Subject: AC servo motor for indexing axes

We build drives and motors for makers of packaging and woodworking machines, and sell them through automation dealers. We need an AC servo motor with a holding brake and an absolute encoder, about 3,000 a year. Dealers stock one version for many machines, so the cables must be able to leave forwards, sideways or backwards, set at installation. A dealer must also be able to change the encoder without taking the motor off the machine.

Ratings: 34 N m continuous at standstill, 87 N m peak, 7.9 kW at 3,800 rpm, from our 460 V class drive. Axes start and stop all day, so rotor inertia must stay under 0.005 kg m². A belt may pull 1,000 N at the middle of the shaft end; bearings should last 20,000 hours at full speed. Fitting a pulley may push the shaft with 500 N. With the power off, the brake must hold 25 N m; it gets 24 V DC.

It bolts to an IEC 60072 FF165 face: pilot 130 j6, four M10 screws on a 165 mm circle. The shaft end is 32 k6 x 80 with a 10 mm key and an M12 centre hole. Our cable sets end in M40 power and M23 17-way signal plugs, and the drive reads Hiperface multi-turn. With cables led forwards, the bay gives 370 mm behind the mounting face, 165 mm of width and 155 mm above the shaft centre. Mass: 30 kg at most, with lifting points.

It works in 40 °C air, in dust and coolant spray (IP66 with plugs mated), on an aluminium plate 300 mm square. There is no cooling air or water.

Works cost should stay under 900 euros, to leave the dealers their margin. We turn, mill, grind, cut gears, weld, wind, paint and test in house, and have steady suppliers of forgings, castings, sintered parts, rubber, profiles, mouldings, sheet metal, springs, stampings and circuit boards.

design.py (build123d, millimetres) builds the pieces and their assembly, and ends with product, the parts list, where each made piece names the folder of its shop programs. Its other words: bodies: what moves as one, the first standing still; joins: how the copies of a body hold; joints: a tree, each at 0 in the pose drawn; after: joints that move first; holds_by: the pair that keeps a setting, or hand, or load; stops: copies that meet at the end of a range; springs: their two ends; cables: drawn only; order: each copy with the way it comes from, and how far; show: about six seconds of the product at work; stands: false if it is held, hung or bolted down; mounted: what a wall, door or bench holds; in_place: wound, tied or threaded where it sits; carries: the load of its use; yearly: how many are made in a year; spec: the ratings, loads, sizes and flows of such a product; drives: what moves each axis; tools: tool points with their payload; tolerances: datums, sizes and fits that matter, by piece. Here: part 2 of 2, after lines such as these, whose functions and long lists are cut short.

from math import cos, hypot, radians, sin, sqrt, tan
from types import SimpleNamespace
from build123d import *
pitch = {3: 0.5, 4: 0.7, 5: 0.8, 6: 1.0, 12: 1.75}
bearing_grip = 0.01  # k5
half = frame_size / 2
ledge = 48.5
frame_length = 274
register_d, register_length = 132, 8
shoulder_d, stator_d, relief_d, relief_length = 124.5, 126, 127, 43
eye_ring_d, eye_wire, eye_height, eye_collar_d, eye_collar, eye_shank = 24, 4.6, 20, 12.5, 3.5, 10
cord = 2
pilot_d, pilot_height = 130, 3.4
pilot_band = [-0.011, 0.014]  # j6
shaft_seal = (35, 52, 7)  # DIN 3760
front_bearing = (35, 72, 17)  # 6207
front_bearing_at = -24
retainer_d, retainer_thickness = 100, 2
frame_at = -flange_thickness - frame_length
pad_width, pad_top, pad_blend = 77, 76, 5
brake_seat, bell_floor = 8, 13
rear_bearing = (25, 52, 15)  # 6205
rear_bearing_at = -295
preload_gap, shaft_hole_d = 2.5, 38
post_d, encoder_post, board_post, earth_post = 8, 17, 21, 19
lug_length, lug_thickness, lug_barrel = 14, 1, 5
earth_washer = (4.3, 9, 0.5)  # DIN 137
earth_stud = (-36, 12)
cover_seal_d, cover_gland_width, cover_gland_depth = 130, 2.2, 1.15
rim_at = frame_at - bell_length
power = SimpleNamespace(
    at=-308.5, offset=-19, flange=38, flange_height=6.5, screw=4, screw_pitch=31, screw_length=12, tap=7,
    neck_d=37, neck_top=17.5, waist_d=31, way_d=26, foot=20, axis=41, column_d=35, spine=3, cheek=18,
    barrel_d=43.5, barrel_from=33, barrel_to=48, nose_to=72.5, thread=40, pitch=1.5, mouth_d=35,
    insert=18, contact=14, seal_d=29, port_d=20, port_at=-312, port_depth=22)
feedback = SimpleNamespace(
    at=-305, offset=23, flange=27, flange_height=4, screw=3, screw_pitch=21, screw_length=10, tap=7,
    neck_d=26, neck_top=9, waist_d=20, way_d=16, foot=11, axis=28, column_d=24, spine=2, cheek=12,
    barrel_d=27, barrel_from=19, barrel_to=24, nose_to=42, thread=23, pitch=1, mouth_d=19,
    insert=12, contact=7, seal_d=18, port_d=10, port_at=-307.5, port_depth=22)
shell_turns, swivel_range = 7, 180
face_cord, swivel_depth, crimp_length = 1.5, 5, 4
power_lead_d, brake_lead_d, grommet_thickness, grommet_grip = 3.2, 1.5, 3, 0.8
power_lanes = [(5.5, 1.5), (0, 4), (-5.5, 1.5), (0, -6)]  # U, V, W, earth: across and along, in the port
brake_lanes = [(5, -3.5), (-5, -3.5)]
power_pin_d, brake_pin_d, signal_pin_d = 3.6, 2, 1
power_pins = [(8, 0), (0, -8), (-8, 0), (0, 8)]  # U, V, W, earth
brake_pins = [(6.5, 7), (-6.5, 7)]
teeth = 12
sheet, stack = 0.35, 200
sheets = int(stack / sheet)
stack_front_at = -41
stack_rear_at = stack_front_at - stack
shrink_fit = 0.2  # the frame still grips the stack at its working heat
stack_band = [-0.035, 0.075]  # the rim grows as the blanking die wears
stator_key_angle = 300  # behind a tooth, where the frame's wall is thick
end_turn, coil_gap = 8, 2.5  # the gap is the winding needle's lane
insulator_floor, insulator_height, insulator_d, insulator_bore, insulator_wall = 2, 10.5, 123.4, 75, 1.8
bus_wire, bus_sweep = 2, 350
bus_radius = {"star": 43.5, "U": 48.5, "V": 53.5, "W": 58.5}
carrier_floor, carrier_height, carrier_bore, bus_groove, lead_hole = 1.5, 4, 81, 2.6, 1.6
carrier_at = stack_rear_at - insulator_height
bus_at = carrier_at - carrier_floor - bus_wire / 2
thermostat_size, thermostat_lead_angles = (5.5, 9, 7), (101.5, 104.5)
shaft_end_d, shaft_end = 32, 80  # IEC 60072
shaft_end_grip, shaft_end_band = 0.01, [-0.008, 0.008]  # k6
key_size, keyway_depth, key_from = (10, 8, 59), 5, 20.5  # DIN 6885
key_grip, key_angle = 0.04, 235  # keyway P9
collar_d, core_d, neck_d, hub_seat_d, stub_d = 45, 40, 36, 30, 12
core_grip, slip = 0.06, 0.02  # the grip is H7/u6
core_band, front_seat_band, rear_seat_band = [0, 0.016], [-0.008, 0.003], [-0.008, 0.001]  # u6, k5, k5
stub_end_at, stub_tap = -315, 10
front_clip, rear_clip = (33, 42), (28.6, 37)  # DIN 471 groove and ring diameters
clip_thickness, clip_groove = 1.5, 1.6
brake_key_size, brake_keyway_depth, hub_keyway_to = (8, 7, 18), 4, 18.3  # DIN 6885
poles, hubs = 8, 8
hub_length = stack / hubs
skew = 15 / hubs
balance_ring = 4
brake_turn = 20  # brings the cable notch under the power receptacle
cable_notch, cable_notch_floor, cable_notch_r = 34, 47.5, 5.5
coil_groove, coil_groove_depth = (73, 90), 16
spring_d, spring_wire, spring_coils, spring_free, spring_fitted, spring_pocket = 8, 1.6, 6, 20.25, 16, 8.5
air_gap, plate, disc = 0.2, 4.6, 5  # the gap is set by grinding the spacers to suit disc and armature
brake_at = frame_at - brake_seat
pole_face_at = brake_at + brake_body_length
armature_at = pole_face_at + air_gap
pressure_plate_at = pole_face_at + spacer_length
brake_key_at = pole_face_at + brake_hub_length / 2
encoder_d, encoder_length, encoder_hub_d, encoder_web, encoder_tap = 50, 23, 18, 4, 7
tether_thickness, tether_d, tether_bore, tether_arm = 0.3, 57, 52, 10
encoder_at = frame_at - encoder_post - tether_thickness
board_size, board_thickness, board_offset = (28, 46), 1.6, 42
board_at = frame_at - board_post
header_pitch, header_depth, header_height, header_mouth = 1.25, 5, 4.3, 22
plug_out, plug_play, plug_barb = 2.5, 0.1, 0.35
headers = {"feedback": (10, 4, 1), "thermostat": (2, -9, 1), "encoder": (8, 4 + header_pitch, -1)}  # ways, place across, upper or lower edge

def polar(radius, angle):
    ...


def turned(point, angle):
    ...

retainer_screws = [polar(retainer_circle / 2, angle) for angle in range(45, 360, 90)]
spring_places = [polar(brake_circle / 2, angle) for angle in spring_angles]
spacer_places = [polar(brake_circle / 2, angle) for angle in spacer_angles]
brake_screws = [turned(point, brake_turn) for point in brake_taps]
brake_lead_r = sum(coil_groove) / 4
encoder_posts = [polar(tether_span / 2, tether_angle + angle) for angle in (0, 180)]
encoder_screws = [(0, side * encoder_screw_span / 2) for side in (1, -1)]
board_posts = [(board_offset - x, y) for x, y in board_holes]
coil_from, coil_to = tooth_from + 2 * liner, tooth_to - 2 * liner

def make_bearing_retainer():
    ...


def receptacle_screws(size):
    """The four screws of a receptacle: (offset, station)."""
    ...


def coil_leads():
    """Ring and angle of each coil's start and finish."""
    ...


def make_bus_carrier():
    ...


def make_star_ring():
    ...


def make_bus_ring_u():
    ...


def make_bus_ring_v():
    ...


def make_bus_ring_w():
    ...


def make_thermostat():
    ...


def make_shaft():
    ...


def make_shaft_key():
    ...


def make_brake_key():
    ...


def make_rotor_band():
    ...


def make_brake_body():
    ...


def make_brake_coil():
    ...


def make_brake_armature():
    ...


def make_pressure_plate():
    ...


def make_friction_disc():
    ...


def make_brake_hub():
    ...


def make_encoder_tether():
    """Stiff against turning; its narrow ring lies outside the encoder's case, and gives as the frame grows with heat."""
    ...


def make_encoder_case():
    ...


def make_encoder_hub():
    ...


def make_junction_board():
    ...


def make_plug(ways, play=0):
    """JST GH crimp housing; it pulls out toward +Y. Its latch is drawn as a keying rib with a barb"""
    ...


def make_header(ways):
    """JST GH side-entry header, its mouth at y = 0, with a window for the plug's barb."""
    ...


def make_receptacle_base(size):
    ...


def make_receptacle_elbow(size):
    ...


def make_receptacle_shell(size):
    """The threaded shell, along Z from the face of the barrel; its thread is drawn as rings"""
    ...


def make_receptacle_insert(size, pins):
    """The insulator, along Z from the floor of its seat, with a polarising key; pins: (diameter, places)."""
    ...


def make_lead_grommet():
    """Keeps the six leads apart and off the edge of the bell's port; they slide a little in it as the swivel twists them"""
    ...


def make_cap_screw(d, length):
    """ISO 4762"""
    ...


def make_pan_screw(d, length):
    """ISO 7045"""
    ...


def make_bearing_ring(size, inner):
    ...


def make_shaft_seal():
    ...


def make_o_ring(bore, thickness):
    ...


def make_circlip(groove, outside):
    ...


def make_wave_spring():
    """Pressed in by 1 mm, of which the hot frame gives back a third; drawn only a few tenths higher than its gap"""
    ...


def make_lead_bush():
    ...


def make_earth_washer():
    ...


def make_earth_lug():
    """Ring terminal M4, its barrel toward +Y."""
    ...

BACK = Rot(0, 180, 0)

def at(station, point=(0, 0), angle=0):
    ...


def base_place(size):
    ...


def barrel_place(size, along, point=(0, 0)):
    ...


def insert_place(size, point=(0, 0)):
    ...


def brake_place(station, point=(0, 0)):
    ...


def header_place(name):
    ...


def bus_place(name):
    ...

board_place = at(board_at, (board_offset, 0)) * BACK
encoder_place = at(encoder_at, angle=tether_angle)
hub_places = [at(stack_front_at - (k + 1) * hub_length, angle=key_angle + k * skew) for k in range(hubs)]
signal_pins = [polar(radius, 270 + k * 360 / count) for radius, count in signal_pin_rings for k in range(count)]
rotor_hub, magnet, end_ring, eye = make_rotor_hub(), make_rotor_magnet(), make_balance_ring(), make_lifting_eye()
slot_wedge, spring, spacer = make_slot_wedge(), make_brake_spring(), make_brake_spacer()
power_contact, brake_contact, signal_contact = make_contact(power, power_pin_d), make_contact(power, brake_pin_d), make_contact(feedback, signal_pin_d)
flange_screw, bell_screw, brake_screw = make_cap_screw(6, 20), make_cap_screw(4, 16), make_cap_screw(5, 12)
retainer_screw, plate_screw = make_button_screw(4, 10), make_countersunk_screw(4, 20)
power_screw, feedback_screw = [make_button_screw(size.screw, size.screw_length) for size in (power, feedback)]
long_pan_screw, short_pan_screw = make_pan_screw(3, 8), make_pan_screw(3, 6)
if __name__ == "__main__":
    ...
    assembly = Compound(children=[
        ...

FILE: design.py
        at(stack_rear_at - insulator_floor, (0, coil_to), 90) * make_thermostat(),  # Thermostat-1
        at(carrier_at) * make_bus_carrier(),  # Bus carrier-1
        bus_place("star") * make_star_ring(),  # Star ring-1
        bus_place("U") * make_bus_ring_u(),  # Bus ring U-1
        bus_place("V") * make_bus_ring_v(),  # Bus ring V-1
        bus_place("W") * make_bus_ring_w(),  # Bus ring W-1

        at(0, angle=key_angle) * make_shaft(),  # Shaft-1
        at(key_from, polar(shaft_end_d / 2 - keyway_depth, key_angle), key_angle) * make_shaft_key(),  # Shaft key-1
        *[place * rotor_hub for place in hub_places],  # Rotor hub
        *[place * Pos(Z=hub_length / 2) * Rot(Z=k * 360 / poles) * magnet for place in hub_places for k in range(poles)],  # Rotor magnet
        at(stack_rear_at) * make_rotor_band(),  # Rotor band-1
        *[at(station) * end_ring for station in (stack_front_at, stack_rear_at - balance_ring)],  # Balance ring
        at(front_bearing_at) * make_bearing_ring(front_bearing, True),  # Front bearing inner-1
        at(front_bearing_at) * make_bearing_ring(front_bearing, False),  # Front bearing outer-1
        at(front_bearing_at - retainer_thickness) * make_bearing_retainer(),  # Bearing retainer-1
        *[at(front_bearing_at - retainer_thickness, p) * BACK * retainer_screw for p in retainer_screws],  # Retainer screw
        at(front_bearing_at + front_bearing[2]) * make_circlip(*front_clip),  # Bearing circlip-1
        at(pilot_height - shaft_seal[2]) * make_shaft_seal(),  # Shaft seal-1
        at(rear_bearing_at) * make_bearing_ring(rear_bearing, True),  # Rear bearing inner-1
        at(rear_bearing_at) * make_bearing_ring(rear_bearing, False),  # Rear bearing outer-1
        at(rear_bearing_at - preload_gap) * make_wave_spring(),  # Wave spring-1

        at(brake_key_at, polar(hub_seat_d / 2 - brake_keyway_depth, key_angle), key_angle) * make_brake_key(),  # Brake key-1
        at(pole_face_at, angle=key_angle) * make_brake_hub(),  # Brake hub-1
        at(pole_face_at - clip_thickness) * make_circlip(*rear_clip),  # Hub circlip-1
        at(armature_at + plate, angle=key_angle) * make_friction_disc(),  # Friction disc-1
        brake_place(brake_at) * make_brake_body(),  # Brake body-1
        brake_place(pole_face_at - coil_groove_depth) * make_brake_coil(),  # Brake coil-1
        brake_place(brake_at, (0, brake_lead_r)) * make_lead_bush(),  # Lead bush-1
        *[brake_place(armature_at - spring_fitted, p) * spring for p in spring_places],  # Brake spring
        brake_place(armature_at) * make_brake_armature(),  # Brake armature-1
        *[brake_place(pole_face_at, p) * spacer for p in spacer_places],  # Brake spacer
        brake_place(pressure_plate_at) * make_pressure_plate(),  # Pressure plate-1
        *[brake_place(pressure_plate_at + plate, p) * plate_screw for p in spacer_places],  # Plate screw
        *[at(frame_at - bell_floor, p) * BACK * brake_screw for p in brake_screws],  # Brake screw

        encoder_place * make_encoder_case(),  # Encoder case-1
        encoder_place * make_encoder_hub(),  # Encoder hub-1
        encoder_place * make_encoder_tether(),  # Encoder tether-1
        *[encoder_place * Pos(*p, tether_thickness) * short_pan_screw for p in encoder_screws],  # Case screw
        *[at(encoder_at, p) * BACK * short_pan_screw for p in encoder_posts],  # Tether screw
        at(stub_end_at - encoder_web) * BACK * make_cap_screw(4, 12),  # Centre screw-1
        board_place * make_junction_board(),  # Junction board-1
        *[at(board_at - board_thickness, p) * BACK * long_pan_screw for p in board_posts],  # Board screw
        header_place("feedback") * make_header(headers["feedback"][0]),  # Feedback header-1
        header_place("feedback") * make_plug(headers["feedback"][0]),  # Feedback plug-1
        header_place("encoder") * make_header(headers["encoder"][0]),  # Encoder header-1
        header_place("encoder") * make_plug(headers["encoder"][0]),  # Encoder plug-1
        header_place("thermostat") * make_header(headers["thermostat"][0]),  # Thermostat header-1
        header_place("thermostat") * make_plug(headers["thermostat"][0]),  # Thermostat plug-1
        at(frame_at - earth_post, earth_stud) * BACK * make_earth_lug(),  # Earth lug-1
        at(frame_at - earth_post - lug_thickness, earth_stud) * BACK * make_earth_washer(),  # Earth washer-1
        at(frame_at - earth_post - lug_thickness - earth_washer[2], earth_stud) * BACK * make_pan_screw(4, 8),  # Earth screw-1

        Pos(power.port_at, power.offset, half + pad_top - grommet_thickness) * make_lead_grommet(),  # Lead grommet-1
        base_place(power) * make_receptacle_base(power),  # Power base-1
        base_place(power) * make_receptacle_elbow(power),  # Power elbow-1
        barrel_place(power, power.barrel_to) * make_receptacle_shell(power),  # Power shell-1
        insert_place(power) * make_receptacle_insert(power, [(power_pin_d, power_pins), (brake_pin_d, brake_pins)]),  # Power insert-1
        *[insert_place(power, p) * power_contact for p in power_pins],  # Power contact
        *[insert_place(power, p) * brake_contact for p in brake_pins],  # Brake contact
        base_place(power) * Pos(Z=0.4 * face_cord) * make_o_ring(power.seal_d, face_cord),  # Power O ring-1
        *[Pos(x, y, half + pad_top + power.flange_height) * power_screw for y, x in receptacle_screws(power)],  # Power screw
        base_place(feedback) * make_receptacle_base(feedback),  # Feedback base-1
        base_place(feedback) * make_receptacle_elbow(feedback),  # Feedback elbow-1
        barrel_place(feedback, feedback.barrel_to) * make_receptacle_shell(feedback),  # Feedback shell-1
        insert_place(feedback) * make_receptacle_insert(feedback, [(signal_pin_d, signal_pins)]),  # Feedback insert-1
        *[insert_place(feedback, p) * signal_contact for p in signal_pins],  # Signal contact
        base_place(feedback) * Pos(Z=0.4 * face_cord) * make_o_ring(feedback.seal_d, face_cord),  # Feedback O ring-1
        *[Pos(x, y, half + pad_top + feedback.flange_height) * feedback_screw for y, x in receptacle_screws(feedback)],  # Feedback screw
    ])


# ---------------------------------------------------------------- wiring


def spot(station, point):
    return at(station, point).position


def wire(d, colour, corners, swivel=None):
    """A lead along corners, bent to 3.2 diameters. With a swivel, its end turns with that body, and its last bend hangs free."""
    legs = [(b - a).normalized() for a, b in zip(corners, corners[1:])]
    way = [(corners[0], legs[0])]
    for corner, before, after in zip(corners[1:], legs, legs[1:]):
        reach = 3.2 * d * tan(radians(before.get_angle(after)) / 2)
        way += [(corner - before * reach, before), (corner + after * reach, after)] if reach > 0.01 else [(corner, after)]
    way = [*(way[:-2] if swivel else way), (corners[-1], legs[-1])]
    bodies = ["housing"] * (len(way) - 1) + [swivel or "housing"]
    return {"d": d, "finish": colour, "through": [[body, list(point), list(heading)] for body, (point, heading) in zip(bodies, way)]}


def to_contact(size, rise_at, pin):
    """Up a receptacle's column and forward to the crimp of one contact."""
    point = (size.offset + pin[0], pad_top + size.axis + pin[1])
    return [spot(rise_at, point), spot(size.at + size.barrel_from + 2 - crimp_length, point)]


def coil_lead(ring, angle):
    radius, coil_end = bus_radius[ring], stack_rear_at - insulator_floor - end_turn
    end = spot(bus_at + bus_wire / 2, polar(radius, angle))
    if radius <= coil_to:
        return wire(1.1, "copper", [spot(coil_end, polar(radius, angle)), end])
    return wire(1.1, "copper", [spot(coil_end + 6, polar(coil_to, angle)), spot(coil_end + 2, polar(radius, angle)), end])


def through_grommet(lane, pin):
    across, station = power.offset + lane[0], power.port_at + lane[1]
    return [spot(station, (across, pad_top - 7)), spot(station, (across, pad_top + power.foot)), *to_contact(power, station, pin)]


def phase_lead(k, across_notch, colour):
    """From a bus ring through the brake's notch and the bell's window to the power receptacle."""
    over_brake = turned((across_notch, cable_notch_floor + 4), brake_turn)
    start = tuple(Vector(over_brake).normalized() * (bus_radius["UVW"[k]] + bus_wire / 2))[:2]
    return wire(power_lead_d, colour, [spot(carrier_at - carrier_height, start), spot(pressure_plate_at, start), spot(pole_face_at - 4, over_brake),
                                       spot(power.port_at + power_lanes[k][1], over_brake), *through_grommet(power_lanes[k], power_pins[k])], "power elbow")


def earth_lead():
    (x, y), station = earth_stud, frame_at - earth_post - lug_barrel / 2
    return wire(power_lead_d, "green plastic", [spot(station, (x, y + lug_length)), spot(station, (x, y + lug_length + 6)), spot(rim_at + 7, (power.offset, ledge + 2)),
                                                *through_grommet(power_lanes[3], power_pins[3])], "power elbow")


def brake_lead(k, colour):
    start = turned(((0.5 - k) * brake_lead_d, brake_lead_r), brake_turn)
    return wire(brake_lead_d, colour, [spot(pole_face_at - coil_groove_depth, start), spot(power.port_at + brake_lanes[k][1], start),
                                       *through_grommet(brake_lanes[k], brake_pins[k])], "power elbow")


def from_plug(name, out, across=0):
    return (header_place(name) * Pos(across, plug_out + out, header_height / 2)).position


def thermostat_lead(k):
    side, hole = 2 * k - 1, polar(bus_radius["W"], thermostat_lead_angles[k])
    station, lane = stack_rear_at - insulator_floor - 2.5 + side, turned((10 - side, cable_notch_floor + 4), brake_turn)
    behind, across = board_at - 10 + side, side * header_pitch / 2
    return wire(1, "white plastic", [spot(station, (-thermostat_size[1] / 2, hole[1])), spot(station, hole), spot(pressure_plate_at, hole), spot(pole_face_at - 4, lane),
                                     spot(behind, lane), spot(behind, (board_offset - side, 40)), from_plug("thermostat", 5, across), from_plug("thermostat", 0, across)])


def cavity(name, k):
    """How far across its plug one wire lies."""
    return ((headers[name][0] - 1) / 2 - k) * header_pitch


def encoder_wire(k):
    across = cavity("encoder", k)
    turn, outlet = from_plug("encoder", 14 + across, across), -sqrt((encoder_d / 2) ** 2 - across**2)
    return wire(0.9, signal_colours[k], [spot(turn.X, (-across, outlet)), Vector(turn.X, -across, turn.Z), turn, from_plug("encoder", 0, across)])


def feedback_wire(k):
    across, pin = cavity("feedback", k), sorted(signal_pins[1:11])[k]
    lane, rise_at = feedback.offset + pin[0] / 2, feedback.port_at - pin[1] / 2
    return wire(0.9, signal_colours[7 - k], [from_plug("feedback", 0, across), from_plug("feedback", 5, across), spot(rise_at, (lane, ledge + 4)),
                                         spot(rise_at, (lane, pad_top + feedback.foot + swivel_depth)), *to_contact(feedback, rise_at, pin)], "feedback elbow")


# Supply, common, sine pair, cosine pair, data pair, thermostat pair
signal_colours = [f"{colour} plastic" for colour in ("red", "blue", "white", "brown", "pink", "black", "grey", "green", "orange", "yellow")]

# ---------------------------------------------------------------- product


def copies(name, count, first=1):
    return [f"{name}-{k}" for k in range(first, first + count)]


def put(names, way, travel):
    return {"put": [names] if isinstance(names, str) else names, "from": list(way), "travel": travel}


def made(name, material, finish, **more):
    return {name: {"folder": name.lower().replace(" ", "_"), "material": material, "finish": finish, **more}}


def bought(name, material, finish, grams, **more):
    return {"bought": name, "material": material, "finish": finish, "grams": grams, **more}


FRONT, REAR, ABOVE, BELOW = (1, 0, 0), (-1, 0, 0), (0, 0, 1), (0, 0, -1)
KEY_SIDE = (0, *polar(1, key_angle))
BLACK = "black paint"
M40 = "M40 x 1.5 rotatable right-angle power connector, 4 + 2 contacts, 630 V 70 A"
M23 = "M23 x 1 rotatable right-angle signal connector, 17 contacts"
ENCODER = "absolute multi-turn encoder, Hiperface, 1024 periods, 12 mm blind hollow shaft, 7 to 12 V 80 mA"
FRONT_BEARING = "ball bearing 6207-2RS C3, 35 x 72 x 17, FKM seals, grease for 150 C"
REAR_BEARING = "ball bearing 6205-2RS C3, 25 x 52 x 15, FKM seals, grease for 150 C"
power_unit = ["Power elbow-1", "Power shell-1", "Power insert-1", *copies("Power contact", 4), *copies("Brake contact", 2)]
feedback_unit = ["Feedback elbow-1", "Feedback shell-1", "Feedback insert-1", *copies("Signal contact", len(signal_pins))]
laminations = copies("Stator lamination", sheets)
magnets = copies("Rotor magnet", hubs * poles)
bus_rings = ["Star ring-1", "Bus ring U-1", "Bus ring V-1", "Bus ring W-1"]

product = {
    "name": "Industrial AC servo motor, 165 mm frame, 34 N m, with brake and absolute encoder",
    "yearly": 3000,
    "pieces": {
        **made("Frame", "aluminium 6063-T6", BLACK),
        **made("Front flange", "aluminium A356", BLACK),  # pilot and joint faces stay bare
        **made("Rear bell", "aluminium A356", BLACK),
        **made("Rear cover", "aluminium 5052-H32", BLACK),
        **made("Lead grommet", "silicone", "#b5482a rubber"),
        **made("Stator lamination", "electrical steel M270-35A", "steel"),  # the strip comes coated with an insulating bonding varnish
        **made("End insulator", "PPS-GF40", "#b59b74 plastic"),
        **made("Bus carrier", "PPS-GF40", "#b59b74 plastic"),
        **made("Star ring", "copper", "copper"),
        **made("Bus ring U", "copper", "copper"),
        **made("Bus ring V", "copper", "copper"),
        **made("Bus ring W", "copper", "copper"),
        **made("Shaft", "steel C45", "steel"),
        **made("Rotor hub", "sintered steel", "steel"),
        **made("Balance ring", "stainless steel 303", "stainless steel"),
        **made("Bearing retainer", "mild steel S235", "zinc steel"),
        **made("Brake hub", "steel C45", "steel"),
        **made("Friction disc", "phenolic laminate", "#6b4a2b plastic"),  # ordered only with a friction of at least 0.3 guaranteed
        **made("Brake body", "mild steel S235", "zinc steel"),
        **made("Brake spring", "spring steel", "steel"),
        **made("Brake armature", "mild steel S235", "steel"),
        **made("Brake spacer", "stainless steel 303", "stainless steel"),
        **made("Pressure plate", "mild steel S235", "steel"),
        **made("Encoder tether", "stainless spring steel 301", "stainless steel"),
        **made("Junction board", "FR4", "green plastic"),
        "Stator coil": bought("winding of enamelled copper wire 1.0 mm, class H, 62 turns", "copper", "copper", 203),  # only the wire is bought; it is wound on the tooth
        "Slot liner": bought("aramid slot insulation paper 0.25 mm", "paper", "#e9dcb4 plastic", 3),
        "Slot wedge": bought("aramid slot wedge 8 x 0.5", "paper", "#e9dcb4 plastic", 0.9),
        "Thermostat": bought("bimetal winding thermostat, normally closed, 155 C, 250 V 2.5 A", "PPS-GF40", "white plastic", 2),
        "Rotor magnet": bought("NdFeB N38UH loaf magnet 22 x 4.8 x 24.6", "NdFeB", "nickel", 17),
        "Rotor band": bought("resin-impregnated glass banding tape", "glass fibre", "#c9b877 plastic", 34),
        "Brake coil": bought("potted winding of enamelled copper wire 0.4 mm, 560 turns, 24 V 29 W", "copper", "copper", 180),
        "Front bearing inner": bought(FRONT_BEARING, "bearing steel 100Cr6", "steel", 100),
        "Front bearing outer": bought(FRONT_BEARING, "bearing steel 100Cr6", "steel", 190),
        "Rear bearing inner": bought(REAR_BEARING, "bearing steel 100Cr6", "steel", 45),
        "Rear bearing outer": bought(REAR_BEARING, "bearing steel 100Cr6", "steel", 85),
        "Wave spring": bought("wave spring washer 42 x 51 x 0.5 for bearing 6205, four waves, 3.5 free, 150 N at 2.5", "spring steel", "blackened steel", 3, flexible=True),
        "Bearing circlip": bought("circlip DIN 471 35 x 1.5", "spring steel", "blackened steel", 4, flexible=True),
        "Hub circlip": bought("circlip DIN 471 30 x 1.5", "spring steel", "blackened steel", 3, flexible=True),
        "Shaft seal": bought("radial shaft seal DIN 3760 A 35 x 52 x 7", "rubber FKM", "black rubber", 12),
        "Shaft key": bought("parallel key DIN 6885 AB 10 x 8 x 59", "steel C45", "steel", 36),
        "Stator key": bought("key steel DIN 6880 5 x 5 x 199.5", "steel C45", "steel", 39),
        "Brake key": bought("parallel key DIN 6885 A 8 x 7 x 18", "steel C45", "steel", 7),
        "Lifting eye": bought("eye bolt M6 x 10", "steel", BLACK, 17,
                              threads=[{"male": True, "d": 6, "pitch": pitch[6], "from": [0, 0, 0], "to": [0, 0, -eye_shank]}]),
        "Warning plate": bought("hot-surface warning plate ISO 7010 W017, side 50, 0.3 thick, self-adhesive for 150 C", "aluminium", "yellow plastic", 0.9),
        "Encoder case": bought(ENCODER, "aluminium", "aluminium", 110,
                               threads=[{"male": False, "d": 3, "pitch": pitch[3], "from": [*p, 0], "to": [*p, -encoder_tap]} for p in encoder_screws]),
        "Encoder hub": bought(ENCODER, "stainless steel 303", "stainless steel", 35),
        **{f"{name.title()} header": bought(f"JST GH header SM{ways:02}B-GHS-TB", "PA9T", "#efe8d5 plastic", 0.4) for name, (ways, _, _) in headers.items()},
        **{f"{name.title()} plug": bought(f"JST GH plug GHR-{ways:02}V-S", "PBT", "white plastic", 0.2) for name, (ways, _, _) in headers.items()},
        "Lead bush": bought("silicone sleeving 4 x 0.5", "silicone", "#b5482a rubber", 0.1),
        "Earth lug": bought("ring terminal DIN 46234 M4, 4 to 6 mm2", "copper", "tin", 2),
        "Power base": bought(M40, "zinc", BLACK, 70),
        "Power elbow": bought(M40, "zinc", BLACK, 210),
        "Power shell": bought(M40, "brass", "nickel", 58),
        "Power insert": bought(M40, "PBT-GF30", "black plastic", 24),
        "Power contact": bought(M40, "brass", "brass", 3),
        "Brake contact": bought(M40, "brass", "brass", 1),
        "Feedback base": bought(M23, "zinc", BLACK, 22),
        "Feedback elbow": bought(M23, "zinc", BLACK, 55),
        "Feedback shell": bought(M23, "brass", "nickel", 18),
        "Feedback insert": bought(M23, "PBT-GF30", "black plastic", 5),
        "Signal contact": bought(M23, "brass", "brass", 0.2),
        "Front O ring": {"bought": f"ORING {register_d - 2 * cord}x{cord}", "material": "rubber FKM"},
        "Rear O ring": {"bought": f"ORING {register_d - 2 * cord}x{cord}", "material": "rubber FKM"},
        "Cover O ring": {"bought": f"ORING {cover_seal_d}x{face_cord}", "material": "rubber FKM"},
        "Power O ring": {"bought": f"ORING {power.seal_d}x{face_cord}", "material": "rubber FKM"},
        "Feedback O ring": {"bought": f"ORING {feedback.seal_d}x{face_cord}", "material": "rubber FKM"},
        # All screws but the earth screw come with a locking coat on the thread (DIN 267-27), which their names leave out
        "Flange screw": {"bought": "ISO4762 M6x20", "finish": "blackened steel"},
        "Bell screw": {"bought": "ISO4762 M4x16", "finish": "blackened steel"},
        "Cover screw": {"bought": "ISO7045 M3x8", "finish": "blackened steel"},
        "Power screw": {"bought": f"ISO7380 M{power.screw}x{power.screw_length}", "finish": "blackened steel"},
        "Feedback screw": {"bought": f"ISO7380 M{feedback.screw}x{feedback.screw_length}", "finish": "blackened steel"},
        "Retainer screw": {"bought": "ISO7380 M4x10"},
        "Plate screw": {"bought": "ISO10642 M4x20"},
        "Brake screw": {"bought": "ISO4762 M5x12"},
        "Case screw": {"bought": "ISO7045 M3x6"},
        "Tether screw": {"bought": "ISO7045 M3x6"},
        "Centre screw": {"bought": "ISO4762 M4x12"},
        "Board screw": {"bought": "ISO7045 M3x8"},
        "Earth washer": {"bought": "DIN137 M4"},
        "Earth screw": {"bought": "ISO7045 M4x8"},
    },
    "bodies": {
        "housing": ["Frame-1"],
        "rotor": ["Shaft-1", "Shaft key-1", *copies("Rotor hub", hubs), *magnets, "Rotor band-1", *copies("Balance ring", 2),
                  "Front bearing inner-1", "Rear bearing inner-1", "Bearing circlip-1", "Brake key-1", "Brake hub-1", "Hub circlip-1", "Encoder hub-1", "Centre screw-1",
                  "Friction disc-1"],  # the disc also floats along its hub by half the air gap
        "armature": ["Brake armature-1"],
        "power elbow": power_unit,
        "feedback elbow": feedback_unit,
    },
    "joins": [
        *[[name, "Frame-1", "press"] for name in laminations],  # bonded to one another, then shrunk as one stack into the frame at 150 C
        ["End insulator-1", laminations[0], "glue"], ["End insulator-2", laminations[-1], "glue"],
        *[[name, "End insulator-1", "tie"] for name in copies("Stator coil", teeth)],
        *[[paper, winding, "glue"] for paper, winding in zip(copies("Slot liner", teeth), copies("Stator coil", teeth))],
        *[[wedge, paper, "glue"] for wedge, paper in zip(copies("Slot wedge", teeth), copies("Slot liner", teeth))],
        ["Thermostat-1", "Stator coil-4", "glue"], ["Bus carrier-1", "End insulator-2", "glue"],
        *[[name, "Bus carrier-1", "glue"] for name in bus_rings],
        *[[name, "Shaft-1", "press"] for name in [*copies("Rotor hub", hubs), *copies("Balance ring", 2)]],  # shrunk on hot, clocked by a fixture
        ["Front bearing inner-1", "Shaft-1", "press"], ["Rear bearing inner-1", "Shaft-1", "press"],
        ["Shaft key-1", "Shaft-1", "press"],  # P9 on h9 is a tap fit; in use the customer's hub shuts the key in
        *[[name, f"Rotor hub-{k // poles + 1}", "glue"] for k, name in enumerate(magnets)],
        *[["Rotor band-1", name, "glue"] for name in magnets],
        ["Shaft seal-1", "Front flange-1", "press"], ["Lead grommet-1", "Rear bell-1", "press"],
        ["Warning plate-1", "Frame-1", "glue"],
        ["Brake coil-1", "Brake body-1", "glue"], ["Lead bush-1", "Brake body-1", "glue"],  # potted together
        *[[f"{name.title()} header-1", "Junction board-1", "solder"] for name in headers],
        *[[f"{name.title()} plug-1", f"{name.title()} header-1", "snap"] for name in headers],
    ],
    "joints": [
        {"name": "shaft", "type": "hinge", "on": "housing", "moves": "rotor", "at": [0, 0, half], "axis": FRONT, "after": {"brake": air_gap}},
        {"name": "brake", "type": "slide", "on": "housing", "moves": "armature", "at": [armature_at, 0, half], "axis": REAR, "range": [0, air_gap]},
        # The friction, end stops and seals of both swivels lie inside the bought receptacles
        {"name": "power swivel", "type": "hinge", "on": "housing", "moves": "power elbow", "at": base_place(power).position + (0, 0, power.foot), "axis": BELOW,
         "range": [0, swivel_range], "holds_by": ["Power base-1", "Power elbow-1"]},
        {"name": "feedback swivel", "type": "hinge", "on": "housing", "moves": "feedback elbow", "at": base_place(feedback).position + (0, 0, feedback.foot), "axis": ABOVE,
         "range": [0, swivel_range], "holds_by": ["Feedback base-1", "Feedback elbow-1"]},
    ],
    "stops": [{"joint": "brake", "at": 0, "between": ["Brake armature-1", "Friction disc-1"]},
              {"joint": "brake", "at": air_gap, "between": ["Brake armature-1", "Brake body-1"]}],
    "springs": [{"copy": f"Brake spring-{k + 1}", "from": ["housing", brake_place(armature_at - spring_fitted, p).position],
                 "to": ["armature", brake_place(armature_at, p).position]} for k, p in enumerate(spring_places)],
    # 62 turns x 2.8 mWb (magnets at 100 C) on 4 pole pairs give 1.48 N m for each ampere rms: 34 N m at 23 A, 87 N m at 66 A, 7.9 kW at 3800 rpm and 355 V.
    # About 370 W leave through frame and flange: frame 120 C and winding 140 C in air of 40 C, on a plate of 300 x 300.
    "drives": [{"joint": "shaft", "by": ["Stator coil-1", "Rotor magnet-1"],
                "rated": 34, "peak": 87, "speed": 22800, "brake": True}],
    "tools": [{"on": "Shaft-1", "at": [shaft_end / 2, 0, half], "payload_kg": 100}],
    # Rails, all from the servo drive in its cabinet, which holds their fuses and current limits:
    #   U, V, W: 460 V class, 23 A rms at stall, 66 A rms for seconds. Power contacts 1 to 3, 4 mm2 PTFE leads, bus rings, coils, star ring.
    #   Earth: power contact 4, 4 mm2, to its own screw in the rear bell; frame, flange, cover and receptacles are screwed on with bare joint faces.
    #   Brake: 24 V DC, 1.2 A, from the drive's brake output. Brake contacts, 0.5 mm2 leads, brake coil.
    #   Encoder: 9 V DC, 80 mA, with sine, cosine and RS-485 pairs. Signal contacts, eight wires, junction board, eight wires, encoder.
    #   Thermostat: the drive's motor-temperature input, through two signal contacts, the junction board and two leads.
    #   The cabinet's stop button takes away torque and the brake's 24 V, and the springs close the brake.
    # Leads are brazed to the bus rings and crimped to the contacts; they are drawn ending at the surface
    "cables": [
        *[coil_lead(ring, angle) for ring, angle in coil_leads()],
        phase_lead(0, 3.5, "brown plastic"), phase_lead(1, -2.5, "black plastic"), phase_lead(2, -8.5, "blue plastic"),
        earth_lead(), brake_lead(0, "red plastic"), brake_lead(1, "black plastic"),
        thermostat_lead(0), thermostat_lead(1), *[encoder_wire(k) for k in range(8)], *[feedback_wire(k) for k in range(10)],
    ],
    "order": [
        {"put": ["Frame-1"]},
        {"group": "stator", "steps": [
            {"put": laminations[:1]}, *[put(name, REAR, 5) for name in laminations[1:]], put("Stator key-1", (0, *polar(1, stator_key_angle)), 10),
            put("End insulator-1", FRONT, 10), put("End insulator-2", REAR, 10), put(copies("Slot liner", teeth), REAR, 220),
            {"put": copies("Stator coil", teeth), "in_place": "wound"}, put(copies("Slot wedge", teeth), REAR, 220),
            put("Thermostat-1", REAR, 15), put("Bus carrier-1", REAR, 10), put(bus_rings, REAR, 10)]},  # then it is brazed and dipped in resin, which is its glue
        put("@stator", REAR, 270),
        {"group": "flange", "steps": [
            {"put": ["Front flange-1"]}, put(["Front bearing inner-1", "Front bearing outer-1"], REAR, 25), put("Bearing retainer-1", REAR, 10),
            put(copies("Retainer screw", 4), REAR, 15), put("Front O ring-1", REAR, 15)]},
        {"group": "rotor", "steps": [
            {"put": ["Shaft-1"]}, put("Balance ring-1", REAR, 285),
            *[put(name, REAR, 280 - k * hub_length) for k, name in enumerate(copies("Rotor hub", hubs))], put("Balance ring-2", REAR, 80),
            *[put(name, (0, *polar(1, key_angle + k // poles * skew + k * 360 / poles)), 10) for k, name in enumerate(magnets)],  # once the hubs are cold
            {"put": ["Rotor band-1"], "in_place": "wound"},
            put("Brake key-1", KEY_SIDE, 40), put("Brake hub-1", REAR, 70), put("Hub circlip-1", REAR, 50),
            put("@flange", FRONT, 115), put("Bearing circlip-1", FRONT, 95)]},
        put("@rotor", FRONT, 310), put(copies("Flange screw", 8), FRONT, 35),
        {"group": "brake", "steps": [
            {"put": ["Brake body-1"]}, put("Lead bush-1", REAR, 10), put("Brake coil-1", FRONT, 20), put(copies("Brake spring", 6), FRONT, 20), put("Brake armature-1", FRONT, 15),
            put(copies("Brake spacer", 3), FRONT, 15), put("Friction disc-1", FRONT, 15), put("Pressure plate-1", FRONT, 10), put(copies("Plate screw", 3), FRONT, 25)]},
        put("@brake", REAR, 65), put(["Rear bearing inner-1", "Rear bearing outer-1"], REAR, 45),
        {"group": "bell", "steps": [{"put": ["Rear bell-1"]}, put("Wave spring-1", FRONT, 25), put("Rear O ring-1", FRONT, 15)]},
        put("@bell", REAR, 45), put(copies("Bell screw", 8), REAR, 55), put(copies("Brake screw", 4), REAR, 45),
        {"group": "encoder", "steps": [{"put": ["Encoder case-1", "Encoder hub-1"]}, put("Encoder tether-1", FRONT, 10), put(copies("Case screw", 2), FRONT, 10)]},
        put("@encoder", REAR, 35), put("Centre screw-1", REAR, 30), put(copies("Tether screw", 2), REAR, 35),
        {"group": "board", "steps": [{"put": ["Junction board-1"]}, put([f"{name.title()} header-1" for name in headers], REAR, 10)]},
        put("@board", REAR, 30), put(copies("Board screw", 2), REAR, 35),
        put("Lead grommet-1", ABOVE, 20), put(["Power O ring-1", "Feedback O ring-1"], ABOVE, 10),
        # Each receptacle goes on whole, and its elbow is swivelled to uncover the screws; here the elbows follow the screws
        put(["Power base-1", "Feedback base-1"], ABOVE, 20), put(copies("Power screw", 4), ABOVE, 35), put(copies("Feedback screw", 4), ABOVE, 35),
        put(feedback_unit, ABOVE, 20), put(power_unit, ABOVE, 30),
        *[{"put": [f"{name.title()} plug-1"], "path": [[0, 0, edge * header_depth], [-25, 0, 0]]} for name, (_, _, edge) in headers.items()],
        put("Earth lug-1", REAR, 30), put("Earth washer-1", REAR, 30), put("Earth screw-1", REAR, 35),
        put("Cover O ring-1", REAR, 10), put("Rear cover-1", REAR, 10), put(copies("Cover screw", 8), REAR, 15),
        put("Shaft seal-1", FRONT, 90), put("Shaft key-1", KEY_SIDE, 20), put(copies("Lifting eye", 2), ABOVE, 40),
        put("Warning plate-1", ABOVE, 20),
    ],
    "show": [{"move": {"brake": air_gap}, "seconds": 0.4}, {"move": {"shaft": -90}, "seconds": 0.7}, {"move": {"shaft": -180}, "seconds": 0.7},
             {"move": {"shaft": -900}, "seconds": 2, "steady": True}, {"move": {"shaft": 0}, "seconds": 2}, {"move": {"brake": 0}, "seconds": 0.4}],
    "carries": [{"on": ["Shaft-1"], "newtons": 1000}],
    "stands": False,
    "mounted": ["Front flange-1"],
    "tolerances": {"Frame": {"features": [{"at": [stator_d / 2, 0, frame_length / 2], "size": "JS7"}]},
                   "Stator lamination": {"features": [{"at": [(stator_d + shrink_fit) / 2, 0, sheet / 2], "size": stack_band}]},
                   "Front flange": {"features": [{"at": [pilot_d / 2, 0, pilot_height / 2], "size": pilot_band}]},
                   "Shaft": {"features": [{"at": [0, (shaft_end_d + shaft_end_grip) / 2, shaft_end / 2], "size": shaft_end_band},
                                          {"at": [0, (front_bearing[0] + bearing_grip) / 2, front_bearing_at + front_bearing[2] / 2], "size": front_seat_band},
                                          {"at": [0, (core_d + core_grip) / 2, stack_front_at - stack / 2], "size": core_band},
                                          {"at": [0, (rear_bearing[0] + bearing_grip) / 2, rear_bearing_at + rear_bearing[2] / 2], "size": rear_seat_band}]},
                   "Rotor hub": {"features": [{"at": [core_d / 2, 0, hub_length / 2], "size": "H7"}]},
                   "Balance ring": {"features": [{"at": [core_d / 2, 0, balance_ring / 2], "size": "JS7"}]}},  # tighter than a hub: hot, it outgrows the shaft
    "spec": {
        "size": [415, None, 210],
        "grams": 27000,
        # The brake's "motor" is its electromagnet: hot and at 21.6 V, 440 ampere-turns pull 1300 N against 1080 N of springs
        "work": [{"drive": "brake", "by": "motor", "out": "brake", "travel": air_gap, "rated": 1300}],
        "volts": 460, "watts": 7900,  # the winding's supply and the shaft's output; the brake has its own 24 V and the encoder 9 V
        "ip": 66,  # with both plugs mated
        "mates": [["Front flange-1", "PCD 165"], ["Shaft-1", "M12"]],
        "loads": [{"joint": "shaft", "newton_metres": 87}, {"on": "Shaft-1", "newtons": 1000, "way": BELOW, "at": [shaft_end / 2, 0, half]}],
    },
}
